Hello,

We sell servo drives to machine builders and need an AC servo motor to go with our 1 kW amplifier. We expect to take 12,000 a year. Motors go out with new machines or singly as spares. Returned ones are repaired in our workshop, so they must open and close again without damage.

It should give 3.18 N m continuously at 3000 rpm and 9.55 N m for short peaks. The amplifier supplies three phases at 5.3 A, 15.9 A peak, with up to 150 V between lines. It expects a 17-bit absolute encoder on a 5 V serial link and has a 3.6 V backup battery. The turn count must survive an hour with the cable unplugged. Unpowered cogging should stay below 3 % of rated torque. The machines have their own brakes.

The motor must fit existing machines: 130 mm square flange, pilot 110 h7 and 3 high, four M8 cap screws from behind on a 145 circle, and a plain 24 h6 shaft that takes 50 mm hubs and ends 55 from the flange face. Our cables fit MS3102 receptacles, 22-23P for power and 20-29P for the encoder, both pointing up. Please stay within 160 mm behind the flange face, 125 mm above the shaft axis and 8 kg.

Belts pull on the shaft's end with 600 N in normal duty, and we want 20,000 hours at full speed under that. The greatest loads are 980 N radial and 490 N axial. Some motors sit on gearboxes with oil at the shaft. Otherwise expect coolant spray (IP65, shaft passage excepted) and air from 0 to 40 °C.

The maker is an electric motor works. Assembly is by hand at benches, and its largest press is 125 t.

Regards

---

**What the shaft and the amplifier ask**

3.18 N m at 314 rad/s is 1 kW. Iron loss, seal and bearings take about 0.3 N m more, so the magnets must make about 3.5 N m from 5.3 A and 9.9 N m from 15.9 A.

The shaft load sets the bearings. The front one is centred 16 behind the flange face and the rear one 99 behind it, so they stand 83 apart. A load at the shaft's end acts 71 in front of the first. The front bearing therefore carries (71 + 83) / 83 = 1.86 times the load: 1,110 N in normal duty and 1,820 N at the limit.

**Torque inside a fixed flange**

The flange fixes the width at 130, and the corners must stay open for the M8 heads. A 122 stator is about the largest that fits, with 4 mm of housing at the middle of each flat.

I choose permanent magnets with twelve teeth and eight poles, one coil round each tooth. The alternative is a winding spread over whole poles. A turn here is about 146 long. A spread turn would cross a 37 mm pole pitch at each end on a slope, which makes it about 205 and adds 40 % to the copper's resistance. It would also be slow to insert by hand.

The stack is 100 sheets of 0.5, 50 long. Each coil has 102 turns of 0.475 wire, with four coils in parallel per phase. I estimate 0.7 N m per ampere when warm: 5.3 x 0.7 - 0.3 = 3.4 N m, and 10.8 N m at peak. A 45 mm stack with this winding would give only 3.0. More turns would win that back, but with more inductance, and I estimate that the 50 mm stack already needs the amplifier's 150 V at peak current and full speed. The wire carries 5.3 / 4 / 0.177 = 7.5 A/mm2.

The rotor is 76 over its magnets under a 0.25 aramid band. In a 78 bore that leaves 0.75 of running gap. The magnets are crowned at R22 and the slot mouths are 2.6 wide, matched against cogging. Film in the mouth still leaves 2.1 for the winding needle.

Both kinds of sheet are stamped from M400-50A, the rotor's from the slug of the stator's bore. Moulded PBT insulators cap the teeth. Joining 24 coil ends by hand would be slow and easy to get wrong, so each ends on a pin, and one four-layer board connects them all.

**A housing that grips the stator**

A cast pot would need draft: 1.5 degrees over 86 is 2.3 mm per side, in a wall of 4. I use a 6063-T6 extrusion between two cast brackets. In steel, this 0.7 kg frame would weigh 2.0 and bring the motor to 8.3 kg.

The stack is shrunk in with 0.125 to 0.175 of interference. Aluminium outgrows steel by about 11.7 millionths per kelvin, so the grip lasts for 0.125 / (122 x 0.0000117) = 88 K, to about 108 °C. The wall reaches about 150 MPa against a yield of 170, and the corner of a side groove may set a little, once. At 0 °C the interference grows by 0.029 and the stress to about 175 MPa, past yield. The tight fit gives heat flow and a rigid seat, so the frame must change to a stronger alloy, such as 6082-T6 (yield 250).

The frame's bores step up rearward, 121, 122 and 123, so the stator drops in from behind and all three are turned in one chucking. The front bracket's 12 mm flange suits gravity die casting in A356. The thinner rear bracket, encoder cover and connector box are die-cast in A380.

**Bearings and shaft**

A 6206 in front, rated 19.5 kN, lasts (19.5 / 1.11)^3 million turns, about 30,000 hours at 3000 rpm in normal duty. It locates the shaft. A steel retainer clamps its outer ring, drawn by three M5 screws from the face. The retainer is blanked in one stroke: 424 mm of edge x 5 x 400 MPa is 850 kN, within the 125 t press.

The 6204 behind floats against a wave washer, so heat can lengthen the frame without jamming the bearings.

The C45 shaft's nominal bending stress is highest at its 23.8 neck: 980 N x 49.5 mm over 1,320 mm3 is 37 MPa. The circlip groove's sharper notch governs: 27 MPa there, times a handbook factor of 5, is 134 MPa, against about 200 that C45 endures in rotation.

**Reading 17 bits behind a shaft with play**

On a track of 18 radius, one count is 2 x pi x 18 / 131,072 = 0.86 micrometres. A disc fixed to the motor shaft with its reader on the bracket would see the rear bearing's play, and 10 micrometres is about twelve counts. A housed encoder on a coupling avoids that, but at roughly 35 of encoder, 20 of coupling and a cover wall it ends near 164, past the 160 limit.

So the encoder is a closed unit with its own two preloaded bearings inside the cup that holds the disc. Its hub sits on a 1:10 taper on the shaft's tail. A flat stainless spring stops the cup turning but lets it follow the shaft. The disc can be centred and tested on a bench, away from the motor.

With the cable off, a 0.33 F supercapacitor is to feed the turn counter, which isn't in the model yet. A 1 V drop at 40 microamperes takes 8,250 s, about 2.3 hours.

**Cables, spray and earth**

Three 1.25 mm2 leads rise from the connection board through a window in the frame to the power receptacle. Its solder cups hang 14.5 below its flange, so a box 22.8 high gives the leads room to bend and brings the top to 111 above the axis. Six thin wires run in a tied loop from the encoder board to its receptacle on the cover.

O-rings of 1.5 cord in 1.15 of depth, a squeeze of 23 %, seal both brackets and the cover. Flat gaskets seal the box and receptacles. The shaft's lip seal has its open side outward, against gearbox oil. Frame and box each have an earth screw.

Bearings, seals, magnets, receptacles, screws, code disc and electronic parts are bought.

**Closing it by hand, opening it again**

1. Wind the stator, solder its board, varnish it, grind it outside and drop it into the hot frame.
2. Build the rotor with both bearings and the front bracket, and guide it in from the front.
3. Add the rear bracket and four M5 tie bolts, then the oil seal.
4. Fit gasket, box, earth lead and power receptacle.
5. Push on the closed encoder, tighten one hub screw and two spring screws, plug in the harness, teach the encoder its zero and close the cover.

For repair, notches in the frame and lugs on the cover take a lever outside the seals. An M8 thread jacks the encoder off its taper.

**Check against the brief**

- Torque, 3.18 and 9.55 N m: 3.4 and 10.8 estimated; to be tested.
- Line voltage, 150 V: estimated at the limit at peak current and full speed; to be worked out from the inductance before release, then tested.
- Cogging under 3 %: about 2 % estimated; to be tested.
- Flange, pilot, screws, shaft and receptacles: met, with 130 square, 110 h7 x 3, holes on 145, 0.5 clear round the M8 heads, 24 h6 to 55, and both MS3102 types upward. Of the 50 mm hub length, 46 is at full size; the rest is the grinding wheel's run-out and the end's chamfer.
- Size: met, 145 of 160 behind the face and 111 of 125 above the axis.
- Mass: met, 7.0 of 8 kg.
- 20,000 hours at 600 N: met by calculation for the bearings, about 30,000; the lip seal's wear and the grease are to be tested.
- 980 N with 490 N: carried, at 1.82 kN on a static rating of 11.2, but front bearing life falls to about 6,000 hours if they act together all the time.
- 17 bits, serial link: disc and chip read 17 bits; accuracy to be tested. The board still lacks its serial driver and 3.3 V supply, and the protocol must be asked of the buyer.
- Turn count for an hour: missed until a turn counter is added to the board. The capacitor would then feed it for 1.8 hours when new, even if 20 % under size. An hour needs 0.144 F; whether that is left after years of heat must be worked out.
- IP65, and gearbox oil at the shaft: to be tested. The receptacle gaskets have no stop, so their squeeze depends on screw torque: 0.9 N m for power, 0.35 for the encoder.
- 0 °C air: missed until the frame's alloy changes.
- 40 °C air: missed until the encoder's plugs change, then to be tested. I expect the encoder near 87 °C at rated load, so its supercapacitor is of a 105 °C grade; its plugs are rated to only 85 °C and must give way to a hotter grade, and its chips are still to be checked at that heat. This is the point I trust least.
- Repair: met for the brackets, cover and encoder, which come off without cutting or heat; the encoder's zero must be taught again afterwards. The connector box comes off only after its leads are unsoldered, and the stator only with heat.
- 125 t press: met, about 87 t for the retainer.
- 12,000 a year with hand assembly: the processes suit it; bench times are to be tested.

design.py (build123d, millimetres) builds the pieces and their assembly, and ends with product, the parts list, where each made piece names the folder of its shop programs. Its other words: bodies: what moves as one, the first standing still; joins: how the copies of a body hold; joints: a tree, each at 0 in the pose drawn; flexible: thin and springy; cables: drawn only; order: each copy with the way it comes from, and how far; show: about six seconds of the product at work; stands: false if it is held, hung or bolted down; mounted: what a wall, door or bench holds; part_of: the larger machine; yearly: how many are made in a year; spec: the ratings, loads, sizes and flows of such a product; drives: what moves each axis; tolerances: datums, sizes and fits that matter, by piece. Part 1 of 3:

FILE: design.py
"""AC servo motor, 1 kW at 3000 rpm, 130 mm flange, with a 17-bit absolute encoder."""
from math import cos, radians, sin, tan

from build123d import *


# Stations are measured along the shaft from the flange face; the body lies at negative values.

# Mounting face: 130 mm servo flange, pilot 110 h7, four holes on PCD 145
FLANGE, FLANGE_T, FLANGE_CORNER_D, FLANGE_CORNER_R, FLANGE_DRAFT = 130, 12, 165, 4, 2.5
AXIS_HEIGHT = FLANGE / 2
PILOT_D, PILOT_H, PILOT_CHAMFER, RECESS_D, RECESS_DEPTH = 110, 3, 0.8, 90, 1
PILOT_RELIEF = (2.5, 0.2)  # width and depth, in the face round the pilot
MOUNT_PCD, MOUNT_D, MOUNT_ANGLE = 145, 9, 45
TIE_PCD, TIE_ANGLE, TIE_D, TIE_HOLE, TIE_LENGTH = 136, 60, 5, 5.8, 100
LEAD_IN, EDGE_BREAK, FLANGE_CHAMFER = 0.5, 0.3, 0.7

# Frame
FRAME_FRONT, FRAME_LENGTH = -15, 86
FRAME_REAR = FRAME_FRONT - FRAME_LENGTH
FLAT_HALF, EDGE_R, HOLLOW_R = 42.5, 2, 13  # the hollows clear the heads of M8 cap screws
GROOVE_W, GROOVE_DEPTH, GROOVE_R = 3, 1.5, 0.4
SIDE_GROOVES = (19, 25)
TOP_GROOVES = (24, 30, 36)  # repeated on the underside
FRONT_REGISTER, STATOR_SEAT, REAR_REGISTER = 121, 122, 123
SEAT_RELIEF = (2, 0.3)  # width and depth, at the stator's shoulder
WINDOW_AT, WINDOW_W, WINDOW_L, WINDOW_R = -88, 21, 13, 3.5  # way for the phase leads
EARTH_X, EARTH_D, EARTH_LENGTH, LUG_T, LUG_REACH, LUG_RISE = -12, 4, 6, 0.8, 12, 2
PRY_X, PRY_NOTCH, PRY_FLOOR, PRY_DEPTH, PRY_R = 24, (8, 10), 61, 1.5, 3.5  # two opposed notches outside the seal, to lever the rear bracket off

# Pins ISO 2338, pressed into the frame: a dowel clocks each bracket; two keys guide the stator in, clock it, and place the box
PIN_D, PIN_L, PIN_PRESS, PIN_PLAY = 4, 12, 0.03, 0.2
DOWEL_R, DOWEL_ANGLE, DOWEL_OUT, DOWEL_ROOM = 66, -54, 3, 1
KEY_ALONG, KEY_ACROSS, KEY_OUT, KEYWAY_W, KEYWAY_FLOOR = 9.4, 15.2, 4, 4.3, 56.5  # from the power receptacle's axis

# Spigots and their O-rings, which go in greased through mouths to ISO 3601-2
SPIGOT_L, COVER_SPIGOT_L, SPIGOT_PLAY, COVER_PLAY, SPIGOT_WALL = 6, 5, 0.03, 0.1, 3.5
MOUTH_L, MOUTH_ANGLE = 1.4, 20
CORD, O_GROOVE_AT, O_GROOVE_W, O_GROOVE_DEPTH = 1.5, 1.5, 2.1, 1.15
FRAME_O_RINGS, COVER_O_RING = (118, 120), 66  # bores

# Front bracket: seal, locating bearing 6206 and its retainer. The retainer's screws leave room for no larger bearing:
# at 3000 rpm it lasts 20,000 h under 690 N at the shaft's end, and 6,000 h with the greatest radial and axial loads together.
SEAL_D, SEAL_W = 45, 7
FACE = PILOT_H - RECESS_DEPTH
FRONT_BEARING, FRONT_BEARING_AT = (30, 62, 16), -8
FRONT_BEARING_REAR = FRONT_BEARING_AT - FRONT_BEARING[2]
BALL_SHARE = 0.295  # a ball's diameter as a share of the bearing's outside less its bore
CLIP_WAY_D, RELIEF_D, RELIEF_DEPTH, CLAMP_GAP = 42, 55, 1, 0.3
RETAINER_PCD, RETAINER_ANGLE, RETAINER_SCREW, RETAINER_LENGTH = 70, 90, 5, 25
COUNTERBORE_D, COUNTERBORE_DEPTH, RETAINER_HOLE = 15, 7, 5.5
RETAINER_D, RETAINER_BORE, RETAINER_T, SEAL_WASHER = 80, 55, 5, (5.7, 10, 1)
HUB_D, LOBE_D, BOSS_D, RIB_W, RIB_TOP, POCKET_D, POCKET_FLOOR = 71, 11, 22, 4, -10, 112, -2.5
HUB_DRAFT, INNER_DRAFT, POCKET_R = 2, 3.5, 2

# Shaft: end 24 h6 x 50
SHAFT_D, SHAFT_END, SHAFT_CHAMFER, SHAFT_STEP, SHAFT_FILLET = 24, 55, 1, 3.5, 2
RELIEF_NECK_D, RELIEF_NECK_TO = 23.8, 8  # the grinding wheel's run-out
CENTRE_D, CENTRE_PILOT = 4.2, (2, 5)  # DIN 332 A2
SEAL_TRACK_D, SEAL_TRACK_FROM = 29.8, -4  # under the journal's size, so that the bearing passes it untouched
JOURNAL_PRESS = 0.01  # in the bearings' inner rings
CLIP_GROOVE_D, CLIP_GROOVE_W, CLIP_T = 28.6, 1.6, 1.5  # DIN 471 for 30 mm
CLIP_SHIM = (30.1, 42, 0.3)  # chosen from 0.2 to 0.6 to leave the inner ring no end play
CLIP_FLANK = FRONT_BEARING_AT + CLIP_SHIM[2] + CLIP_T
SHOULDER_D, COLLAR_D, CORE_SEAT, CORE_PRESS, REAR_SHOULDER_D, NECK_D = 38, 41, 36, 0.08, 26, 15
TAPER_D, TAPER, TAPER_SPARE, TAIL_END = 8, 1 / 10, 2, -120  # the encoder's seat, with its diameter at the hub's mouth
TAIL_CENTRE_D, TAIL_THREAD, TAIL_DRILLED = 4.2, 8.2, 9.2

# Rotor: eight poles; the magnets' width and crown cancel the cogging
CORE_FRONT, LAMINATION_T, LAMINATIONS = -33, 0.5, 100
CORE_LENGTH = LAMINATION_T * LAMINATIONS
CORE_REAR = CORE_FRONT - CORE_LENGTH
POLES, CORE_FLATS, NIB_H, WELD_GROOVE = 8, 66, 1, (2.4, 0.9, 1.2)  # the groove's width, depth and radius
ROTOR_D, MAGNET_W, MAGNET_L, CROWN_R, MAGNET_PLAY, BAND_T = 76, 22, 49.6, 22, 0.2, 0.25
END_PLATE_D, END_PLATE_T = 75, 2

# Stator: twelve teeth; ROOT and SHOE are distances from the axis along a tooth
SLOTS, FIRST_TOOTH, STATOR_BORE = 12, 15, 78
TOOTH_W, SHOE, ROOT, SLOT_MOUTH, SLOT_R = 11, 42, 52, 2.6, 0.3  # the mouth is matched to the magnets against cogging
STATOR_SHRINK, SHRINK_BAND = 0.125, 0.025  # on the diameter, and each piece's band: 0.125 to 0.175 is tight up to 110 C, with 150 MPa in the frame's wall
NOTCH_D, NOTCH_AT = 6, 61.5  # grooves for the stack's welds

# Slot insulation: a film lines each slot from end to end and down its mouth; the insulators' skirts lap it inside
FILM_T, FILM_R, FILM_EAR, FILM_TIP, FILM_NOTCH = 0.25, 0.3, 3, 40, 12.3
SKIRT_PLAY, SKIRT_T, SKIRT_L, SKIRT_DRAFT = 0.1, 1, 6, 0.5
CAP_T, GUARD_H, INNER_GUARD_W, OUTER_GUARD_W, GUARD_RIB = 1.5, 8, 20.5, 24.8, (1.2, 1.2)  # the bearing retainer passes inside the ribs
COIL_BUILD, COIL_R = (3.4, 5.5), 1  # at the shoe and at the root
COIL_TURNS, WIRE_D = 102, 0.475  # wire to IEC 60317, laid in layers
BOBBIN_WALL = FILM_T + SKIRT_PLAY + SKIRT_T
BOBBIN_HALF, COIL_FROM, COIL_TO = TOOTH_W / 2 + BOBBIN_WALL, SHOE + BOBBIN_WALL, ROOT - BOBBIN_WALL

# Connection ring: a four-layer board on two pins of each tooth; the coil's ends are wrapped and soldered to the pins before it goes on
TERMINAL_AT, TERMINAL_SIDE, TERMINAL_PIN, TERMINAL_PRESS = 54.8, 3.2, (1.2, 8), 0.01  # the pin holds by the knurl on its foot
TERMINAL_BOSS_D, TERMINAL_BOSS_H, TERMINAL_FLOOR, TERMINAL_RIB, WIRE_NOTCH = 3.4, 5.5, 2.6, 1.2, 1.5
RING_AT = CORE_REAR - GUARD_H
RING_BORE, RING_D, RING_FLAT, RING_T, TERMINAL_HOLE, LEAD_HOLE, LEAD_HOLE_AT = 84, 114, 56, 1.6, 1.6, 2.15, 48.5
LEAD_D, LEAD_BEND, LEAD_SLOPE, CUP_SLEEVE = 2.3, 7.5, 50, (2.4, 3.2, 6)

# Rear bracket, with the floating bearing 6204; its own z runs rearward from the frame's end
RIM_T, RIM_DRAFT, RIM_PROUD = 3, 3, 0.4
REAR_BEARING, REAR_BEARING_AT, WAVE_GAP, WAVE_WASHER, WAVE_SHIM = (20, 47, 14), -92, 2, (36, 46, 0.5), (40, 46, 0.5)
REAR_BEARING_REAR = REAR_BEARING_AT - REAR_BEARING[2]
CREEP_RING_AT = -2  # an O-ring in the seat keeps the sliding outer ring from creeping
WEB_AT, PANEL_D, PANEL_AT = 1, 118, 4  # the web between spigot and hub
REAR_HUB_D, SHAFT_WAY_D, REAR_RIB_W, REAR_RIB_H = 55, 18, 2.5, 4
COVER_SEAT, COVER_SEAT_D, COVER_BOSS_D, COVER_BOSS_H = 5, 78, 6.5, 5.5
ARC_RADII, ANCHOR_BOSS_D, ANCHOR_BOSS_H, ANCHOR_THREAD = (26.2, 30.4), 6.5, 2.5, 7.2
BACK_FACE = COVER_SEAT + COVER_SPIGOT_L
ENCODER_SEAT = BACK_FACE + ANCHOR_BOSS_H
M3, M3_HOLE, M3_THREAD, M3_SPARE = 3, 3.4, 6.4, 0.9  # a blind hole is drilled M3_SPARE deeper than it is tapped

# Encoder cover; its own z runs rearward from its mouth
BODY_LENGTH = 145
COVER_AT = FRAME_REAR - COVER_SEAT
COVER_L = BODY_LENGTH + COVER_AT
COVER_D, COVER_EDGE_R, COVER_DRAFT, TOWER_W, TOWER_R = 74, 3, 1, 40, 1.5
COVER_BORE, COVER_ROOM_D, COVER_FLOOR = 69, 68, 2.5
PRY_LUG_TO, PRY_LUG_FROM = 42.5, 38  # two opposed lugs, cut away underneath, to lever the cover off
TOWER_FRONT, TOWER_ROOM, TOWER_BOSS_D, TOWER_BORE, TOWER_THREAD = 0.5, 34, 6, 27, 7.2
EAR_PCD, EAR_ANGLE, EAR_D, EAR_T, SHORT_SCREW = 84, 45, 9, 5, 10

# Encoder: a closed unit on two bearings of its own, which rides on the shaft's taper. A flat spring keeps it from turning,
# and lets it follow the shaft's play and end float. The carrier's own z runs rearward from its face on the spring.
SPRING_T, SPRING_RING, SPRING_BAR_AT, SPRING_BAR_W, SPRING_LINK_W, SPRING_EYE_D = 0.4, (28, 38), 13, 5, 1.2, 7
LINK_SIDE, LINK_END = 26.5, 12
ANCHORS, CARRIER_LUGS = [(side * LINK_SIDE, -LINK_END) for side in (-1, 1)], [(LINK_END, side * LINK_SIDE) for side in (-1, 1)]
CARRIER_AT = FRAME_REAR - ENCODER_SEAT - SPRING_T
CARRIER_D, CARRIER_BORE, CARRIER_H, CARRIER_FLOOR, CARRIER_RIM_GAP = 50, 44.6, 15.7, (1.5, 3.5), 0.3
CARRIER_BOSS_D, CARRIER_BOSS_L, CARRIER_LUG_H, CARRIER_DRAFTS = 26, 9.8, 7, (1.5, 3)  # drafts outside and inside
SPINDLE_BEARING, SPINDLE_FLANGE, SPINDLE_PLAY, SPINDLE_PRESS = (12, 21, 5), (23, 1.1), 0.03, 0.02  # F6801
POST_PCD, POST_D, POST_ANGLES, ENCODER_SCREW, CARRIER_SCREW = 56, 6.5, (25, 155, 270), 8, 6
TRACK_R, LED_D, LED_RIM, LED_SEAT, LED_H, LED_PITCH, LED_PLAY = 18, 4.7, (5.4, 0.5), 5.5, 5, 2.54, 0.1
LED_BRIDGE, LED_SLOT, LED_NOTCH_AT = (9, 9), 5, 30
BOARD_D, BOARD_BORE, BOARD_T, BOARD_NOTCH, BORE_SEAL_D = 64, 9, 1.6, 8, 14
BOARD_HOLE = 3.7  # within this play the reader is set over its tracks, then clamped
BOARD_AT = CARRIER_AT - CARRIER_H
SENSOR, DISC_GAP, DISC_D, DISC_T = (4.4, 5, 1.2), 0.6, 42, 1
DISC_PLAY = 0.3  # within this play the tracks are centred to 0.003 on the running spindle, then the disc is bonded
DISC_AT = BOARD_AT + SENSOR[2] + DISC_GAP + DISC_T
HUB_AT = CARRIER_AT + SPINDLE_FLANGE[1] + LEAD_IN
HUB_SHOULDER_D, HUB_FLANGE, HUB_BODY_D, HUB_NOSE_D, HUB_L = 14.4, (25, 1.5), 16, 12, 16.6
HUB_WEB, HUB_POCKET_D, JACK_THREAD = (8.5, 10.5), 6.8, (8, 4)  # an M8 screw in the pocket jacks the hub off its taper
COUNT_MAGNET_T, GLUE_PLAY = 1, 0.15
HEADER_AT, HARNESS_WAYS, LED_HEADER_AT, LED_WAYS = (-21, 2), 6, (0, 25.9), 2
HEADER, PLUG, PLUG_SEAT, PLUG_PITCH = (4.5, 4.25, 4.05), (2.5, 2.6, 6.3), 1, 1.25  # JST GH; the lengths are those of one way
PLUG_H = PLUG_SEAT + PLUG[2]
SUPERCAP_AT, SUPERCAP, SUPERCAP_LEG, SUPERCAP_PITCH = (17, 0), (14, 15, 9), 2.7, 5  # it lies on its side; its legs pass the board outside the carrier's rim
LOOP_AT, LOOP_R, LOOP_Z, HARNESS_EXIT, TIE_ANGLES = (-7, -3), 14, 8.5, (7, 29, 3.3), (250, 330)  # the harness, from the board's back

# Connector box; its own x runs forward from the receptacle's axis
BOX_W, BOX_BACK, BOX_FRONTS, BOX_BOW, BOX_R, BOX_EDGE_R, BOX_DRAFT = 42, 22.5, (30.6, 29.7, 26.2), 1, 2.5, 1.2, 1
BOX_WALL, BOX_DECK, BOX_BORE, COLUMN_D, COLUMN_HOLE, BOX_CORE_DRAFT = 3.5, 3, 32.5, 8.4, 3.5, 2.2
BOX_RIM, BOX_RECESS, BOX_GASKET_T = 1.2, 1.2, 1.5  # the rim seats on the frame and limits the gasket's squeeze
BOND_AT, BOND_Z, BOND_BOSS_D, BOND_ANGLE, BOND_THREAD, BOND_DRILLED = (22, -4), 9, 8, 120, 5.6, 6.9  # the box's own earth screw
BOX_SCREW = 35

# Receptacles: MS3102 shell 22 with 1 3/8-18 UNEF, and shell 20 with 1 1/4-18 UNEF
POWER_AT, POWER_TOP, POWER_FLANGE, POWER_HOLES, POWER_THREAD = -76.5, 111, 41, 31.8, 34.9
SIGNAL_AT, SIGNAL_TOP, SIGNAL_FLANGE, SIGNAL_HOLES, SIGNAL_THREAD = -125.5, 81.5, 38, 29.4, 31.8
SHELL_H, SHELL_FLANGE_T, UNEF_PITCH = 22.4, 3.2, 25.4 / 18
POWER_BARREL, SIGNAL_BARREL, SHELL_TAIL, INSERT_TAIL, CUP_END = 31.75, 28.6, 11.5, 9.5, 14.5  # behind the flange, to MIL-DTL-5015
POWER_TURNS, SIGNAL_TURNS = 10, 11
GASKET_T, GASKET_GAP = 1, 0.8
COLLAR_H, INSERT_COLLAR, PIN_COLLAR = 2, 0.8, 0.4  # they keep the insert in its shell and the pins in the insert
BOX_H, TOWER_TOP = POWER_TOP - SHELL_H - GASKET_GAP - FLANGE / 2, SIGNAL_TOP - SHELL_H - GASKET_GAP
POWER_PINS = [(8.7, 180 - k * 360 / 7) for k in range(-1, 6)] + [(0, 0)]  # A to H
SIGNAL_PINS = [(9.1, 180 + k * 360 / 11) for k in range(-4, 7)] + [(4.6, 144 + k * 72) for k in range(5)] + [(0, 0)]  # A to T

# Labels, left blank
LABEL_AT, LABEL_W, LABEL_H, SERIAL_H, LABEL_T, LABEL_R = -57, 29, 24, 6, 0.2, 1.2

# Cap screws: head diameter, key and washer diameter; and the height of captive washers
SCREW_HEADS = {3: (5.5, 2.5, 7), 4: (7, 3, 8), 5: (8.5, 4, 10)}
TIE_WASHERS, BOX_WASHERS, EARTH_WASHER, ENCODER_WASHERS = 2, 1.8, 0.8, 1.3

BASE = (Align.CENTER, Align.CENTER, Align.MIN)


def polar(radius, angle):
    return radius * cos(radians(angle)), radius * sin(radians(angle))


def lean(height, angle):
    return height * tan(radians(angle))


def outline(corners, plane=Plane.XY):
    """A closed sketch through corners (u, v) or (u, v, fillet radius)."""
    with BuildSketch(plane) as shape:
        Polygon(*[corner[:2] for corner in corners], align=None)
        for radius in sorted({corner[2] for corner in corners if len(corner) == 3}):
            spots = [Vector(corner[:2]) for corner in corners if corner[2:] == (radius,)]
            fillet([v for v in shape.vertices() if any((Vector(v) - spot).length < 1e-4 for spot in spots)], radius)
    return shape.sketch


def half_section(corners):
    """The section of a round feature, as corners (radius, z), to be revolved about Z."""
    return outline(corners, Plane.XZ)


def upright(face):
    """True for a wall along Z that has no draft yet."""
    return abs(face.normal_at().Z) < 1e-6


def body_corners(across, flat_half, side_grooves=(), top_grooves=()):
    """The motor's cross-section: four flats, with a hollow at each corner for the mounting bolts."""
    def flat(grooves):
        a, b = across / 2, across / 2 - GROOVE_DEPTH
        return [(u, g + v, GROOVE_R) for g in grooves for u, v in ((a, 0), (b, 0), (b, GROOVE_W), (a, GROOVE_W))] + [(a, flat_half, EDGE_R)]

    quarter = flat(side_grooves) + [(flat_half, flat_half, HOLLOW_R)] + [(v, u, r) for u, v, r in reversed(flat(top_grooves))]
    half = quarter + [(-u, v, r) for u, v, r in reversed(quarter)]
    return half + [(-u, -v, r) for u, v, r in half]


def spigot_corners(register, root, way, play=SPIGOT_PLAY, length=SPIGOT_L):
    """The outside of a spigot with its O-ring groove and lead-in, from the joint face at z = root to its tip."""
    r, floor = (register - play) / 2, register / 2 - O_GROOVE_DEPTH
    steps = [(r, 0), (r, O_GROOVE_AT), (floor, O_GROOVE_AT), (floor, O_GROOVE_AT + O_GROOVE_W), (r, O_GROOVE_AT + O_GROOVE_W),
             (r, length - LEAD_IN), (r - LEAD_IN, length)]
    return [(u, root + way * v) for u, v in steps]


# ---------------------------------------------------------------- housing

MOUTH_FLARE, DOWEL_AT = lean(MOUTH_L, MOUTH_ANGLE), polar(DOWEL_R, DOWEL_ANGLE)
HUB_END = FRONT_BEARING_REAR + CLAMP_GAP
PILOT_EDGE = [(PILOT_D / 2 - PILOT_CHAMFER, PILOT_H), (PILOT_D / 2, PILOT_H - PILOT_CHAMFER), (PILOT_D / 2, -PILOT_RELIEF[1]), (PILOT_D / 2 + PILOT_RELIEF[0], 0)]
RECESS_EDGE = [(RECESS_D / 2, PILOT_H), (RECESS_D / 2 - RECESS_DEPTH, FACE)]
FRONT_BORE = [(SEAL_D / 2 + LEAD_IN, FACE), (SEAL_D / 2, FACE - LEAD_IN), (SEAL_D / 2, FACE - SEAL_W), (CLIP_WAY_D / 2, FACE - SEAL_W),
              (CLIP_WAY_D / 2, FRONT_BEARING_AT + RELIEF_DEPTH), (RELIEF_D / 2, FRONT_BEARING_AT + RELIEF_DEPTH), (RELIEF_D / 2, FRONT_BEARING_AT),
              (FRONT_BEARING[1] / 2, FRONT_BEARING_AT), (FRONT_BEARING[1] / 2, HUB_END + LEAD_IN), (FRONT_BEARING[1] / 2 + LEAD_IN, HUB_END)]


def make_front_bracket(corner_chamfer=FLANGE_CHAMFER):
    neck_inset = lean(FLANGE_T, FLANGE_DRAFT)
    spigot_bore, spigot_tip = FRONT_REGISTER / 2 - SPIGOT_WALL, FRAME_FRONT - SPIGOT_L
    with BuildPart() as bracket:
        with BuildSketch() as flange:
            Rectangle(FLANGE, FLANGE)
            Circle(FLANGE_CORNER_D / 2, mode=Mode.INTERSECT)
            fillet(flange.vertices(), FLANGE_CORNER_R)
        extrude(amount=-FLANGE_T)
        draft(bracket.faces().filter_by(upright), Plane.XY, -FLANGE_DRAFT)
        neck = outline(body_corners(FLANGE - 2 * neck_inset, FLAT_HALF - neck_inset), Plane.XY.offset(-FLANGE_T))
        extrude(neck, amount=FRAME_FRONT + FLANGE_T, taper=FLANGE_DRAFT)
        if corner_chamfer:
            corner = FLANGE_CORNER_D / 2
            revolve(half_section([(corner - corner_chamfer, 0), (corner + 1, 0), (corner + 1, -1 - corner_chamfer)]), mode=Mode.SUBTRACT)
        # pilot with its relief and recess, and the spigot for the frame
        revolve(half_section([(PILOT_D / 2, 0), *PILOT_EDGE[2:]]), mode=Mode.SUBTRACT)
        revolve(half_section([(0, FACE), *RECESS_EDGE[::-1], *PILOT_EDGE[:2], (PILOT_D / 2, 0), (0, 0)]))
        revolve(half_section([(0, FRAME_FRONT), *spigot_corners(FRONT_REGISTER, FRAME_FRONT, -1), (0, spigot_tip)]))
        revolve(half_section([(0, spigot_tip), (spigot_bore + lean(RIB_TOP - spigot_tip, INNER_DRAFT), spigot_tip), (spigot_bore, RIB_TOP, 0.8), (0, RIB_TOP)]),
                mode=Mode.SUBTRACT)
        # bearing hub, with a lobe for each retainer screw
        with BuildSketch(Plane.XY.offset(RIB_TOP)) as hub:
            Circle(HUB_D / 2)
            with PolarLocations(RETAINER_PCD / 2, 3, RETAINER_ANGLE):
                Circle(LOBE_D / 2)
            fillet(hub.vertices(), 3)
        extrude(amount=HUB_END - RIB_TOP)
        draft(bracket.faces(Select.LAST).filter_by(upright), Plane.XY.offset(RIB_TOP), -HUB_DRAFT)
        # pockets between six ribs
        with BuildSketch(Plane.XY.offset(RIB_TOP)) as pockets:
            Circle(POCKET_D / 2)
            Circle(HUB_D / 2 + 0.5, mode=Mode.SUBTRACT)
            with PolarLocations(RETAINER_PCD / 2, 3, RETAINER_ANGLE):
                Circle(BOSS_D / 2, mode=Mode.SUBTRACT)
            with PolarLocations(0, 3, RETAINER_ANGLE):
                Rectangle(FLANGE, RIB_W, mode=Mode.SUBTRACT)
            fillet(pockets.vertices(), 3)
        extrude(amount=POCKET_FLOOR - RIB_TOP, taper=INNER_DRAFT, mode=Mode.SUBTRACT)
        fillet(bracket.edges().filter_by_position(Axis.Z, POCKET_FLOOR - 0.01, POCKET_FLOOR + 0.01), POCKET_R)
        # seats for the oil seal and the bearing
        revolve(half_section([(0, FACE), *FRONT_BORE, (0, HUB_END)]), mode=Mode.SUBTRACT)
        with PolarLocations(MOUNT_PCD / 2, 4, MOUNT_ANGLE):
            CounterSinkHole(MOUNT_D / 2, MOUNT_D / 2 + LEAD_IN, counter_sink_angle=90)
        with PolarLocations(TIE_PCD / 2, 4, TIE_ANGLE):
            CounterSinkHole(TIE_D / 2, TIE_D / 2 + EDGE_BREAK, counter_sink_angle=90)
        with Locations((0, 0, FACE)):
            with PolarLocations(RETAINER_PCD / 2, 3, RETAINER_ANGLE):
                CounterBoreHole(RETAINER_HOLE / 2, COUNTERBORE_D / 2, COUNTERBORE_DEPTH)
                CounterSinkHole(RETAINER_HOLE / 2, COUNTERBORE_D / 2 + EDGE_BREAK, counter_sink_angle=90)
        with Locations((*DOWEL_AT, FRAME_FRONT)):
            Cylinder((PIN_D + PIN_PLAY) / 2, DOWEL_OUT + DOWEL_ROOM, align=BASE, mode=Mode.SUBTRACT)
    return bracket.part


FRAME_CORNERS = body_corners(FLANGE, FLAT_HALF, SIDE_GROOVES, TOP_GROOVES)
FRAME_VOIDS = [polar(TIE_PCD / 2, first + 90 * k) for first in (TIE_ANGLE, 90 - TIE_ANGLE) for k in range(4)]
FRAME_BORE = [(REAR_REGISTER / 2 + MOUTH_FLARE, -FRAME_LENGTH), (REAR_REGISTER / 2, MOUTH_L - FRAME_LENGTH),
              (REAR_REGISTER / 2, CORE_REAR - FRAME_FRONT - 2), (STATOR_SEAT / 2, CORE_REAR - FRAME_FRONT),
              (STATOR_SEAT / 2, CORE_FRONT - FRAME_FRONT), (FRONT_REGISTER / 2, CORE_FRONT - FRAME_FRONT),
              (FRONT_REGISTER / 2, -MOUTH_L), (FRONT_REGISTER / 2 + MOUTH_FLARE, 0)]
EARTH_AT = POWER_AT + polar(*POWER_PINS[3])[0]
KEYS = [(side * KEY_ALONG, side * KEY_ACROSS) for side in (-1, 1)]
PIN_SEAT, DOWEL_DEPTH = PIN_D - PIN_PRESS, PIN_L - DOWEL_OUT + DOWEL_ROOM
PRY_NOTCHES = [(side * PRY_X, side * (PRY_FLOOR + PRY_NOTCH[1] / 2)) for side in (-1, 1)]


def make_frame():
    with BuildPart() as frame:
        extrude(outline(FRAME_CORNERS), amount=-FRAME_LENGTH)
        with Locations(*FRAME_VOIDS):
            Hole(TIE_HOLE / 2)
        revolve(half_section([(0, -FRAME_LENGTH), *FRAME_BORE, (0, 0)]), mode=Mode.SUBTRACT)
        with Locations((0, 0, CORE_FRONT - FRAME_FRONT - SEAT_RELIEF[0])):
            Cylinder(STATOR_SEAT / 2 + SEAT_RELIEF[1], SEAT_RELIEF[0], align=BASE, mode=Mode.SUBTRACT)
        # in the top flat: the window for the leads, the box's four threads, the earth thread and the keys' holes
        with BuildSketch(Plane((0, 0, -FRAME_FRONT), x_dir=(0, 0, 1), z_dir=(0, 1, 0))):
            with Locations((WINDOW_AT, 0)):
                RectangleRounded(WINDOW_L, WINDOW_W, WINDOW_R)
            with Locations((POWER_AT, 0)):
                with GridLocations(POWER_HOLES, POWER_HOLES, 2, 2):
                    Circle(M3 / 2)
                with Locations(*KEYS):
                    Circle(PIN_SEAT / 2)
            with Locations((EARTH_AT, EARTH_X)):
                Circle(EARTH_D / 2)
        extrude(amount=FLANGE / 2, mode=Mode.SUBTRACT)
        # in the ends: the dowels' holes and the pry notches
        with Locations((*DOWEL_AT, -DOWEL_DEPTH), (*DOWEL_AT, -FRAME_LENGTH)):
            Cylinder(PIN_SEAT / 2, DOWEL_DEPTH, align=BASE, mode=Mode.SUBTRACT)
        with BuildSketch(Plane.XY.offset(-FRAME_LENGTH)):
            with Locations(*PRY_NOTCHES):
                RectangleRounded(*PRY_NOTCH, PRY_R)
        extrude(amount=PRY_DEPTH, mode=Mode.SUBTRACT)
    return frame.part


REAR_HUB_END = FRAME_REAR - REAR_BEARING_AT
WAVE_SEAT = FRAME_REAR - REAR_BEARING_REAR + WAVE_GAP + WAVE_SHIM[2]
REAR_BORE = [(REAR_BEARING[1] / 2 + LEAD_IN, REAR_HUB_END), (REAR_BEARING[1] / 2, REAR_HUB_END + LEAD_IN), (REAR_BEARING[1] / 2, WAVE_SEAT),
             (SHAFT_WAY_D / 2, WAVE_SEAT), (SHAFT_WAY_D / 2, BACK_FACE)]
COVER_SPIGOT = spigot_corners(COVER_BORE, COVER_SEAT, 1, COVER_PLAY, COVER_SPIGOT_L)
REAR_DOWEL_AT = polar(DOWEL_R, 180 - DOWEL_ANGLE)


def make_rear_bracket():
    spigot_bore = REAR_REGISTER / 2 - SPIGOT_WALL
    with BuildPart() as bracket:
        extrude(outline(body_corners(FLANGE, FLAT_HALF + RIM_PROUD)), amount=RIM_T, taper=RIM_DRAFT)
        revolve(half_section([(0, RIM_T), (PANEL_D / 2 + 1, RIM_T), (PANEL_D / 2, PANEL_AT), (0, PANEL_AT)]))
        # toward the rotor: spigot, bearing hub, ribs and the bosses under the cover's screws
        revolve(half_section([(0, 0), *spigot_corners(REAR_REGISTER, 0, -1), (REAR_HUB_D / 2 + 1, -SPIGOT_L), (REAR_HUB_D / 2 + 1, REAR_HUB_END), (0, REAR_HUB_END)]))
        revolve(half_section([(REAR_HUB_D / 2, REAR_HUB_END), (REAR_HUB_D / 2 + lean(WEB_AT - REAR_HUB_END, 3), WEB_AT, 1), (spigot_bore, WEB_AT, 1),
                              (spigot_bore + lean(WEB_AT + SPIGOT_L, 5), -SPIGOT_L), (spigot_bore, REAR_HUB_END)]), mode=Mode.SUBTRACT)
        with BuildSketch(Plane.XY.offset(WEB_AT)):
            with PolarLocations(0, 2, EAR_ANGLE, 180):
                Rectangle(2 * spigot_bore + 3, REAR_RIB_W)
        extrude(amount=-REAR_RIB_H, taper=4)
        with Locations((0, 0, WEB_AT - COVER_BOSS_H)):
            with PolarLocations(EAR_PCD / 2, 4, EAR_ANGLE):
                Cone(COVER_BOSS_D / 2 - lean(COVER_BOSS_H, 2.5), COVER_BOSS_D / 2, COVER_BOSS_H, align=BASE)
        # toward the encoder: the cover's seat and spigot
        with BuildSketch(Plane.XY.offset(PANEL_AT)) as seat:
            Circle(COVER_SEAT_D / 2)
            with PolarLocations(EAR_PCD / 2, 4, EAR_ANGLE):
                Circle(EAR_D / 2 + 0.5)
            fillet(seat.vertices(), 2)
        extrude(amount=COVER_SEAT - PANEL_AT, taper=10)
        revolve(half_section([(0, COVER_SEAT), *COVER_SPIGOT, (0, BACK_FACE)]))
        # cored arcs keep the wall round the bearing even
        with BuildSketch(Plane.XY.offset(BACK_FACE)) as arcs:
            Circle(ARC_RADII[1])
            Circle(ARC_RADII[0], mode=Mode.SUBTRACT)
            with Locations(*ANCHORS, (0, sum(ARC_RADII) / 2)):
                Circle(ANCHOR_BOSS_D / 2 + LEAD_IN, mode=Mode.SUBTRACT)
            fillet(arcs.vertices(), 1.2)
        extrude(amount=PANEL_AT - BACK_FACE, mode=Mode.SUBTRACT)
        draft(bracket.faces(Select.LAST).filter_by(upright), Plane.XY.offset(BACK_FACE), 4)
        fillet(bracket.edges().filter_by_position(Axis.Z, PANEL_AT - 0.01, PANEL_AT + 0.01).filter_by(lambda edge: (edge @ 0.5).length < COVER_BORE / 2), 0.7)
        # the two bosses that the encoder's spring is screwed to
        with Locations(*[(*at, BACK_FACE) for at in ANCHORS]):
            Cone(ANCHOR_BOSS_D / 2 + lean(ANCHOR_BOSS_H, 4), ANCHOR_BOSS_D / 2, ANCHOR_BOSS_H, align=BASE)
        revolve(half_section([(0, REAR_HUB_END), *REAR_BORE, (0, BACK_FACE)]), mode=Mode.SUBTRACT)
        with Locations((0, 0, CREEP_RING_AT)):
            Cylinder(REAR_BEARING[1] / 2 + O_GROOVE_DEPTH, O_GROOVE_W, mode=Mode.SUBTRACT)
        with PolarLocations(TIE_PCD / 2, 4, 180 - TIE_ANGLE):
            Hole(TIE_HOLE / 2)
        with Locations(REAR_DOWEL_AT):
            Hole((PIN_D + PIN_PLAY) / 2)
        with Locations(*[(*polar(EAR_PCD / 2, EAR_ANGLE + 90 * k), COVER_SEAT) for k in range(4)]):
            Hole(M3 / 2, M3_THREAD + M3_SPARE)
        with Locations(*[(*at, ENCODER_SEAT) for at in ANCHORS]):
            Hole(M3 / 2, ANCHOR_THREAD + M3_SPARE)
    return bracket.part


COVER_MOUTH = [(COVER_BORE / 2 + MOUTH_FLARE, 0), (COVER_BORE / 2, MOUTH_L), (COVER_BORE / 2, COVER_SPIGOT_L + LEAD_IN), (COVER_ROOM_D / 2, COVER_SPIGOT_L + 2 * LEAD_IN)]
ROOM_END = COVER_L - COVER_FLOOR
COVER_ROOM = [(COVER_ROOM_D / 2 - lean(ROOM_END - COVER_SPIGOT_L, 1.7), ROOM_END, 1.5), (0, ROOM_END)]
TOWER_PLANE = Plane((0, TOWER_TOP, COVER_AT - SIGNAL_AT), x_dir=(1, 0, 0), z_dir=(0, 1, 0))
TOWER_DEPTH, TOWER_DRAFT = TOWER_TOP - 28, 1.9


def make_encoder_cover(pry_gaps=True):
    with BuildPart() as cover:
        with BuildSketch() as plan:
            Circle(COVER_D / 2)
            Rectangle(TOWER_W, TOWER_TOP + 2, align=(Align.CENTER, Align.MIN))
            fillet(plan.vertices().group_by(Axis.Y)[0], COVER_EDGE_R)
        extrude(amount=COVER_L, taper=COVER_DRAFT)
        fillet(cover.edges().group_by(Axis.Z)[-1].filter_by(lambda edge: edge.center().Y < TOWER_TOP), TOWER_R)
        split(bisect_by=TOWER_PLANE, keep=Keep.BOTTOM)
        # the tower is hollow down to the round wall, with a boss for each of the receptacle's screws
        with BuildSketch(TOWER_PLANE) as room:
            RectangleRounded(TOWER_ROOM, TOWER_ROOM, TOWER_BOSS_D / 2)
            with GridLocations(SIGNAL_HOLES, SIGNAL_HOLES, 2, 2):
                Circle(TOWER_BOSS_D / 2, mode=Mode.SUBTRACT)
            fillet(room.vertices(), 1.2)
        extrude(amount=-TOWER_DEPTH, mode=Mode.SUBTRACT)
        draft(cover.faces(Select.LAST).filter_by(lambda face: abs(face.normal_at().Y) < 1e-6), TOWER_PLANE, TOWER_DRAFT)
        Cone(COVER_D / 2, COVER_D / 2 - lean(COVER_L - 2, COVER_DRAFT), COVER_L - 2, align=BASE)
        revolve(half_section([(COVER_D / 2, 0), (COVER_D, 0), (COVER_D, TOWER_FRONT), (COVER_D / 2 + TOWER_FRONT, TOWER_FRONT)]), mode=Mode.SUBTRACT)
        with BuildSketch():
            with PolarLocations(0, 2, EAR_ANGLE, 180):
                SlotCenterToCenter(EAR_PCD, EAR_D)
            SlotOverall(2 * PRY_LUG_TO, EAR_D)
        extrude(amount=EAR_T, taper=3)
        if pry_gaps:
            with GridLocations(2 * PRY_LUG_FROM + EAR_D, 0, 2, 1):
                Box(EAR_D, 2 * EAR_D, PRY_DEPTH, align=BASE, mode=Mode.SUBTRACT)
        revolve(half_section([(0, 0), *COVER_MOUTH, *COVER_ROOM]), mode=Mode.SUBTRACT)
        with Locations(TOWER_PLANE * Pos(0, -1, -TOWER_DEPTH)):
            Cone(TOWER_BORE / 2, TOWER_BORE / 2 + lean(10, 4), 10, align=BASE, mode=Mode.SUBTRACT)
        with Locations(TOWER_PLANE):
            with GridLocations(SIGNAL_HOLES, SIGNAL_HOLES, 2, 2):
                Hole(M3 / 2, TOWER_THREAD + M3_SPARE)
        with PolarLocations(EAR_PCD / 2, 4, EAR_ANGLE):
            Hole(M3_HOLE / 2)
    return cover.part


def box_plan(height, front, inset=0):
    """The box's outline at a height: straight sides and back, and a bowed front."""
    half, back = BOX_W / 2 - inset, -BOX_BACK + inset
    with BuildSketch(Plane.XY.offset(height)) as plan:
        with BuildLine():
            Polyline((front, half), (back, half), (back, -half), (front, -half))
            ThreePointArc((front, -half), (front + BOX_BOW, 0), (front, half))
        make_face()
        fillet(plan.vertices(), BOX_R)
    return plan.sketch


def box_room(height, front):
    """The room inside the box at a height; it leaves a column round each screw."""
    inset = lean(height, BOX_CORE_DRAFT)
    side, back = BOX_W / 2 - BOX_WALL - inset, BOX_WALL - BOX_BACK + inset
    near, far, r = (POWER_HOLES - COLUMN_D) / 2 - inset, (POWER_HOLES + COLUMN_D) / 2 + inset, 3.2 + inset
    half = [(front, side, 1.6), (far, side, 1.6), (far, near, r), (near, near, r), (near, side, 1.6), (-near, side, 1.6), (-near, near, r), (back, near, 1.6)]
    return outline(half + [(x, -y, radius) for x, y, radius in reversed(half)], Plane.XY.offset(height))


def make_connector_box(bored=True):
    room_h = BOX_H - BOX_DECK
    with BuildPart() as box:
        loft([box_plan(z, front, lean(z, BOX_DRAFT)) for z, front in zip((0, BOX_H / 2, BOX_H), BOX_FRONTS)])
        fillet(box.edges().group_by(Axis.Z)[-1], BOX_EDGE_R)
        loft([box_room(0, BOX_FRONTS[0] - BOX_WALL), box_room(room_h, BOX_FRONTS[-1] - 1)], ruled=True, mode=Mode.SUBTRACT)
        fillet(box.edges().filter_by_position(Axis.Z, room_h - 0.01, room_h + 0.01), 0.8)
        # the earth screw's boss hangs from the deck and joins the front wall
        with BuildSketch(Plane.XY.offset(BOND_Z)):
            with Locations(BOND_AT):
                Circle(BOND_BOSS_D / 2)
                Rectangle(BOX_FRONTS[-1] + 0.5 - BOND_AT[0], BOND_BOSS_D, align=(Align.MIN, Align.CENTER))
        extrude(amount=room_h + 0.5 - BOND_Z, taper=-BOX_CORE_DRAFT)
        extrude(box_plan(0, BOX_FRONTS[0] - BOX_RIM, BOX_RIM), amount=BOX_RECESS, taper=8, mode=Mode.SUBTRACT)
        with GridLocations(POWER_HOLES, POWER_HOLES, 2, 2):
            Cone(COLUMN_HOLE / 2 + lean(BOX_H, BOX_CORE_DRAFT), COLUMN_HOLE / 2, BOX_H, align=BASE, mode=Mode.SUBTRACT)
        if bored:
            Hole(BOX_BORE / 2)
            with Locations((*BOND_AT, BOND_Z)):
                Cylinder(EARTH_D / 2, BOND_DRILLED, align=BASE, mode=Mode.SUBTRACT)
    return box.part


def opening(x, half, low, high, radius):
    return [(x - half, low, radius), (x + half, low, radius), (x + half, high, radius), (x - half, high, radius)]


# The box gasket, in the box's coordinates: it overhangs the frame's window as the leads' grommet, and leaves the earth terminal free
GASKET_INSET, GROMMET_LIP, LUG_ROOM = BOX_RIM + 0.4, 1.5, 4.6
GASKET_BACK, GASKET_FRONT, GASKET_HALF = GASKET_INSET - BOX_BACK, BOX_FRONTS[0] - GASKET_INSET, BOX_W / 2 - GASKET_INSET
GASKET_CORNERS = [(GASKET_BACK, -GASKET_HALF, BOX_R), (GASKET_FRONT, -GASKET_HALF, BOX_R), (GASKET_FRONT + BOX_BOW, 0, 200),
                  (GASKET_FRONT, GASKET_HALF, BOX_R), (GASKET_BACK, GASKET_HALF, BOX_R)]
GASKET_OPENINGS = [opening(WINDOW_AT - POWER_AT, WINDOW_L / 2 - GROMMET_LIP, GROMMET_LIP - WINDOW_W / 2, WINDOW_W / 2 - GROMMET_LIP, WINDOW_R - GROMMET_LIP),
                   opening(EARTH_AT - POWER_AT, LUG_ROOM, EARTH_X - LUG_ROOM, EARTH_X + LUG_REACH + LUG_ROOM, 4)]


def make_box_gasket():
    with BuildPart() as gasket:
        with BuildSketch():
            add(outline(GASKET_CORNERS))
            add([outline(corners) for corners in GASKET_OPENINGS], mode=Mode.SUBTRACT)
            with GridLocations(POWER_HOLES, POWER_HOLES, 2, 2):
                Circle(M3_HOLE / 2, mode=Mode.SUBTRACT)
            with Locations(*KEYS):
                Circle((PIN_D + PIN_PLAY) / 2, mode=Mode.SUBTRACT)
        extrude(amount=BOX_GASKET_T)
    return gasket.part


def make_rating_label():
    with BuildPart() as label:
        with BuildSketch():
            RectangleRounded(LABEL_W, LABEL_H, LABEL_R)
        extrude(amount=LABEL_T)
    return label.part


def make_serial_label():
    with BuildPart() as label:
        with BuildSketch():
            RectangleRounded(LABEL_W, SERIAL_H, LABEL_R)
        extrude(amount=LABEL_T)
    return label.part

# ---------------------------------------------------------------- rotor

COLLAR_REAR = CORE_FRONT + END_PLATE_T
SEAT_REAR = CORE_REAR - END_PLATE_T - 3
NECK_END = HUB_AT + TAPER_SPARE
FRONT_JOURNAL, REAR_JOURNAL = FRONT_BEARING[0] + JOURNAL_PRESS, REAR_BEARING[0] + JOURNAL_PRESS


def taper_radius(station):
    return (TAPER_D + TAPER * (station - HUB_AT)) / 2


def make_shaft():
    """Its origin lies in the flange face."""
    end, neck, track, front, seat, rear = (d / 2 for d in (SHAFT_D, RELIEF_NECK_D, SEAL_TRACK_D, FRONT_JOURNAL, CORE_SEAT + CORE_PRESS, REAR_JOURNAL))
    pilot, groove, c = CENTRE_PILOT[0] / 2, CLIP_GROOVE_D / 2, LEAD_IN
    with BuildPart() as shaft:
        revolve(half_section([
            (0, SHAFT_END - CENTRE_PILOT[1]), (pilot, SHAFT_END - CENTRE_PILOT[1]), (pilot, SHAFT_END - lean(CENTRE_D / 2 - pilot, 60)), (CENTRE_D / 2, SHAFT_END),
            (end - SHAFT_CHAMFER, SHAFT_END), (end, SHAFT_END - SHAFT_CHAMFER), (end, RELIEF_NECK_TO), (neck, RELIEF_NECK_TO - c), (neck, SHAFT_STEP, SHAFT_FILLET),
            (track - c, SHAFT_STEP), (track, SHAFT_STEP - 2 * c), (track, SEAL_TRACK_FROM), (front, SEAL_TRACK_FROM - c),
            (front, CLIP_FLANK), (groove, CLIP_FLANK), (groove, CLIP_FLANK - CLIP_GROOVE_W), (front, CLIP_FLANK - CLIP_GROOVE_W),
            (front, FRONT_BEARING_REAR), (SHOULDER_D / 2, FRONT_BEARING_REAR), (COLLAR_D / 2, FRONT_BEARING_REAR - 1.5), (COLLAR_D / 2, COLLAR_REAR),
            (seat, COLLAR_REAR), (seat, SEAT_REAR + 2), (seat - 1, SEAT_REAR), (REAR_SHOULDER_D / 2, SEAT_REAR, 1.5), (REAR_SHOULDER_D / 2, REAR_BEARING_AT),
            (rear, REAR_BEARING_AT), (rear, REAR_BEARING_REAR), (rear - c, REAR_BEARING_REAR - 2 * c), (NECK_D / 2, REAR_BEARING_REAR - 2 * c), (NECK_D / 2, NECK_END),
            (taper_radius(NECK_END), NECK_END), (taper_radius(TAIL_END + c), TAIL_END + c), (taper_radius(TAIL_END) - c, TAIL_END), (TAIL_CENTRE_D / 2, TAIL_END),
            (M3 / 2, TAIL_END + lean((TAIL_CENTRE_D - M3) / 2, 60)), (M3 / 2, TAIL_END + TAIL_DRILLED), (0, TAIL_END + TAIL_DRILLED)]))
    return shaft.part


def rotor_corners():
    """An octagon, with a nib at each corner that sets the magnets; a groove in each nib takes the weld that makes the sheets one pack."""
    flat, half, between = CORE_FLATS / 2, (MAGNET_W + MAGNET_PLAY) / 2, 180 / POLES
    pole = [(flat + NIB_H, -half - 0.3, SLOT_R), (flat, -half), (flat, half), (flat + NIB_H, half + 0.3, SLOT_R)]
    crown, (width, depth, radius) = Vector(pole[-1][:2]).rotate(Axis.Z, -between).X, WELD_GROOVE
    groove = [(crown, -width / 2), (crown - depth, 0, radius), (crown, width / 2)]
    return [(*tuple(Vector(u, v).rotate(Axis.Z, k * between))[:2], *r) for k in range(2 * POLES) for u, v, *r in (groove if k % 2 else pole)]


def make_rotor_lamination():
    with BuildPart() as lamination:
        extrude(outline(rotor_corners()), amount=LAMINATION_T)
        Hole(CORE_SEAT / 2)
    return lamination.part


def make_rotor_end_plate():
    with BuildPart() as plate:
        Cylinder(END_PLATE_D / 2, END_PLATE_T, align=BASE)
        Hole(CORE_SEAT / 2)
    return plate.part


def make_magnet():
    with BuildPart() as magnet:
        with BuildSketch():
            with Locations((ROTOR_D / 2 - CROWN_R, 0)):
                Circle(CROWN_R)
            with Locations((CORE_FLATS / 2, 0)):
                Rectangle(ROTOR_D, MAGNET_W, align=(Align.MIN, Align.CENTER), mode=Mode.INTERSECT)
        extrude(amount=MAGNET_L)
    return magnet.part


def make_magnet_band():
    """Wound taut from crown to crown."""
    with BuildPart() as band:
        with BuildSketch():
            RegularPolygon(ROTOR_D / 2 - CROWN_R, POLES)
            offset(amount=CROWN_R + BAND_T)
            offset(amount=-BAND_T, mode=Mode.SUBTRACT)
        extrude(amount=MAGNET_L)
    return band.part


def make_bearing_retainer():
    with BuildPart() as retainer:
        Cylinder(RETAINER_D / 2, RETAINER_T, align=BASE)
        Hole(RETAINER_BORE / 2)
        with PolarLocations(RETAINER_PCD / 2, 3, RETAINER_ANGLE):
            Hole(RETAINER_SCREW / 2)
    return retainer.part


# ---------------------------------------------------------------- stator

TEETH = [FIRST_TOOTH + k * 360 / SLOTS for k in range(SLOTS)]
WELDED_TEETH = [angle for angle in TEETH if abs(angle - 90) > FIRST_TOOTH]
KEYWAYS = [opening(side * KEY_ACROSS, KEYWAY_W / 2, KEYWAY_FLOOR, STATOR_SEAT / 2 + 1, 0.5) for side in (-1, 1)]


def slot_wall(start, radii, inset=0):
    """The wall of the slot that lies along x: in at the mouth, behind a shoe, up a tooth, across the floor and back. Radii: shoe's tip, tooth's corners, floor."""
    pitch, mouth = 180 / SLOTS, SLOT_MOUTH / 2 - inset
    tip = (SHOE + inset - mouth * sin(radians(pitch))) / cos(radians(pitch))
    flank = [Vector(u, -TOOTH_W / 2 - inset).rotate(Axis.Z, pitch) for u in (SHOE + inset, ROOT - inset)]
    half = [(start, mouth), (tip, mouth, radii[0]), *[(p.X, p.Y, radii[1]) for p in flank]]
    return [(u, -v, *r) for u, v, *r in half] + [((ROOT - inset) / cos(radians(pitch)), 0, radii[2])] + half[::-1]


def slot_corners(angle):
    """The slot whose middle lies at that angle, open toward the bore."""
    return [(*tuple(Vector(u, v).rotate(Axis.Z, angle))[:2], r[0] if r else SLOT_R) for u, v, *r in slot_wall(STATOR_BORE / 2 - 2, (SLOT_R, SLOT_R, 1))]


def make_stator_lamination():
    with BuildPart() as lamination:
        with BuildSketch():
            Circle((STATOR_SEAT + STATOR_SHRINK) / 2)
            Circle(STATOR_BORE / 2, mode=Mode.SUBTRACT)
            with PolarLocations(0, SLOTS, FIRST_TOOTH - 180 / SLOTS):
                add(outline(slot_corners(0)), mode=Mode.SUBTRACT)
            with Locations(*[polar(NOTCH_AT, angle) for angle in WELDED_TEETH]):
                Circle(NOTCH_D / 2, mode=Mode.SUBTRACT)
            add([outline(corners) for corners in KEYWAYS], mode=Mode.SUBTRACT)
        extrude(amount=LAMINATION_T)
    return lamination.part


def make_slot_liner():
    """Creased film; z = 0 is the middle of the stack. Its ears stand out at both ends, but not where the insulators' caps pass over it."""
    outside, inside = slot_wall(FILM_TIP, (FILM_R, FILM_R + FILM_T, 1 + FILM_T)), slot_wall(FILM_TIP, (FILM_R + FILM_T, FILM_R, 1), FILM_T)
    with BuildPart() as liner:
        extrude(outline(outside + inside[::-1]), amount=CORE_LENGTH / 2 + FILM_EAR, both=True)
        with Locations(*[(0, 0, side * (CORE_LENGTH + FILM_EAR) / 2) for side in (-1, 1)]):
            with PolarLocations(0, 2, -180 / SLOTS, 720 / SLOTS):
                Box(STATOR_SEAT, FILM_NOTCH, FILM_EAR, mode=Mode.SUBTRACT)
    return liner.part


def make_tooth_insulator():
    """The end of a bobbin: x runs outward from the middle of the tooth, z = 0 is the end of the stack."""
    middle, inside = (SHOE + ROOT) / 2, (COIL_TO - COIL_FROM) / 2
    half, web = inside + SKIRT_T, BOBBIN_HALF - SKIRT_T
    channel = [(-half, web, 0.4), (half, web, 0.4), (half, OUTER_GUARD_W / 2), (inside, OUTER_GUARD_W / 2), (inside, BOBBIN_HALF),
               (-inside, BOBBIN_HALF), (-inside, INNER_GUARD_W / 2), (-half, INNER_GUARD_W / 2)]
    terminals = [(TERMINAL_AT - middle, side * TERMINAL_SIDE) for side in (-1, 1)]
    with BuildPart() as insulator:
        # a skirt on each side of the tooth goes into the slot's liner
        extrude(outline(channel), amount=-SKIRT_L, taper=SKIRT_DRAFT)
        mirror(about=Plane.XZ)
        # the cap over the tooth's end, and the two guards that keep the coil on it
        with BuildSketch(Plane.YZ):
            with Locations((0, CAP_T / 2)):
                cap = Rectangle(2 * BOBBIN_HALF, CAP_T)
            fillet(cap.vertices().group_by(Axis.Y)[-1], COIL_R)
        extrude(amount=inside + SKIRT_T / 2, both=True)
        with BuildSketch():
            with Locations((-inside, 0)):
                Rectangle(SKIRT_T, INNER_GUARD_W, align=(Align.MAX, Align.CENTER))
            with Locations((-half, 0)):
                Rectangle(*GUARD_RIB, align=(Align.MAX, Align.CENTER))
            with Locations((inside, 0)):
                Rectangle(SKIRT_T, OUTER_GUARD_W, align=(Align.MIN, Align.CENTER))
        extrude(amount=GUARD_H, taper=SKIRT_DRAFT)
        # sockets for the terminal pins, each tied to the outer guard by a rib, and notches that lead the coil's ends to them
        with BuildSketch():
            with Locations(*terminals):
                Rectangle(TERMINAL_AT - COIL_TO - SKIRT_T / 2, TERMINAL_RIB, align=(Align.MAX, Align.CENTER))
        extrude(amount=TERMINAL_BOSS_H, taper=SKIRT_DRAFT)
        with Locations(*terminals):
            Cone(TERMINAL_BOSS_D / 2, TERMINAL_BOSS_D / 2 - lean(TERMINAL_BOSS_H, SKIRT_DRAFT), TERMINAL_BOSS_H, align=BASE)
        with Locations(*[(*at, TERMINAL_FLOOR) for at in terminals]):
            Cylinder((TERMINAL_PIN[0] - TERMINAL_PRESS) / 2, GUARD_H, align=BASE, mode=Mode.SUBTRACT)
        with BuildSketch(Plane.XY.offset(TERMINAL_BOSS_H)):
            with Locations(*[(inside, y) for _, y in terminals]):
                Rectangle(3 * SKIRT_T, WIRE_NOTCH)
        extrude(amount=GUARD_H, taper=-3, mode=Mode.SUBTRACT)
    return insulator.part


def make_coil():
    """The turns of enamelled wire, drawn as their envelope about the middle of a tooth"""
    width, length, half = 2 * BOBBIN_HALF, CORE_LENGTH + 2 * CAP_T, (COIL_TO - COIL_FROM) / 2
    with BuildPart() as coil:
        for x, build in zip((-half, half), COIL_BUILD):
            with BuildSketch(Plane.YZ.offset(x)):
                RectangleRounded(width + 2 * build, length + 2 * build, COIL_R + build)
        loft()
        with BuildSketch(Plane.YZ):
            RectangleRounded(width, length, COIL_R)
        extrude(amount=half, both=True, mode=Mode.SUBTRACT)
    return coil.part


# Each coil starts on its phase and ends, with its outermost turn, on the star point: (tooth's angle, side, conductor)
TERMINALS = [(angle, side, name) for k, angle in enumerate(TEETH) for side, name in ((-1, "UVW"[k % 3]), (1, "STAR"))]
TERMINAL_HOLES = [tuple(Vector(TERMINAL_AT, side * TERMINAL_SIDE).rotate(Axis.Z, angle))[:2] for angle, side, _ in TERMINALS]
LEAD_HOLES = [(-polar(*pin)[1], LEAD_HOLE_AT) for pin in POWER_PINS[:3]]


def make_connection_ring():
    """The flat marks the top, where the three leads leave."""
    with BuildPart() as ring:
        with BuildSketch():
            Circle(RING_D / 2)
            with Locations((0, RING_FLAT)):
                Rectangle(RING_D, RING_D, align=(Align.CENTER, Align.MIN), mode=Mode.SUBTRACT)
        extrude(amount=RING_T)
        Hole(RING_BORE / 2)
        with Locations(*TERMINAL_HOLES):
            Hole(TERMINAL_HOLE / 2)
        with Locations(*LEAD_HOLES):
            Hole(LEAD_HOLE / 2)
    return ring.part


def make_terminal_pin():
    """Its knurl is drawn plain"""
    with BuildPart() as pin:
        Cylinder(TERMINAL_PIN[0] / 2, TERMINAL_PIN[1], align=BASE)
        chamfer(pin.edges().filter_by(GeomType.CIRCLE), EDGE_BREAK)
    return pin.part


# ---------------------------------------------------------------- encoder

REAR_SPINDLE_BEARING = CARRIER_AT - CARRIER_BOSS_L - SPINDLE_FLANGE[1]
JOURNAL_R, JOURNAL_L, DISC_SEAT, MAGNET_SEAT = (SPINDLE_BEARING[0] - SPINDLE_PLAY) / 2, HUB_AT - REAR_SPINDLE_BEARING, HUB_AT - DISC_AT, HUB_L - COUNT_MAGNET_T
HUB_FRONT = [(JOURNAL_R - EDGE_BREAK, 0), (JOURNAL_R, EDGE_BREAK), (JOURNAL_R, JOURNAL_L), (HUB_SHOULDER_D / 2, JOURNAL_L),
             (HUB_SHOULDER_D / 2, DISC_SEAT - HUB_FLANGE[1]), (HUB_FLANGE[0] / 2, DISC_SEAT - HUB_FLANGE[1])]
HUB_BACK = [(HUB_FLANGE[0] / 2, DISC_SEAT), (HUB_BODY_D / 2, DISC_SEAT), (HUB_BODY_D / 2, MAGNET_SEAT - EDGE_BREAK), (HUB_BODY_D / 2 - EDGE_BREAK, MAGNET_SEAT),
            (HUB_NOSE_D / 2, MAGNET_SEAT), (HUB_NOSE_D / 2, HUB_L - EDGE_BREAK), (HUB_NOSE_D / 2 - EDGE_BREAK, HUB_L)]
HUB_TAPER = [(TAPER_D / 2 + EDGE_BREAK, 0), (taper_radius(HUB_AT - EDGE_BREAK), EDGE_BREAK), (taper_radius(HUB_AT - HUB_WEB[0]), HUB_WEB[0])]


def make_encoder_hub():
    """The encoder's spindle; one screw draws it onto the shaft's taper."""
    with BuildPart() as hub:
        revolve(half_section([*HUB_FRONT, *HUB_BACK, (0, HUB_L), (0, HUB_WEB[0]), *HUB_TAPER[::-1]]))
        with Locations((0, 0, HUB_L)):
            CounterBoreHole(M3_HOLE / 2, HUB_POCKET_D / 2, HUB_L - HUB_WEB[1])
            Hole(JACK_THREAD[0] / 2, JACK_THREAD[1])
    return hub.part


POSTS, SPINDLE_SEAT = [polar(POST_PCD / 2, angle) for angle in POST_ANGLES], SPINDLE_BEARING[1] - SPINDLE_PRESS
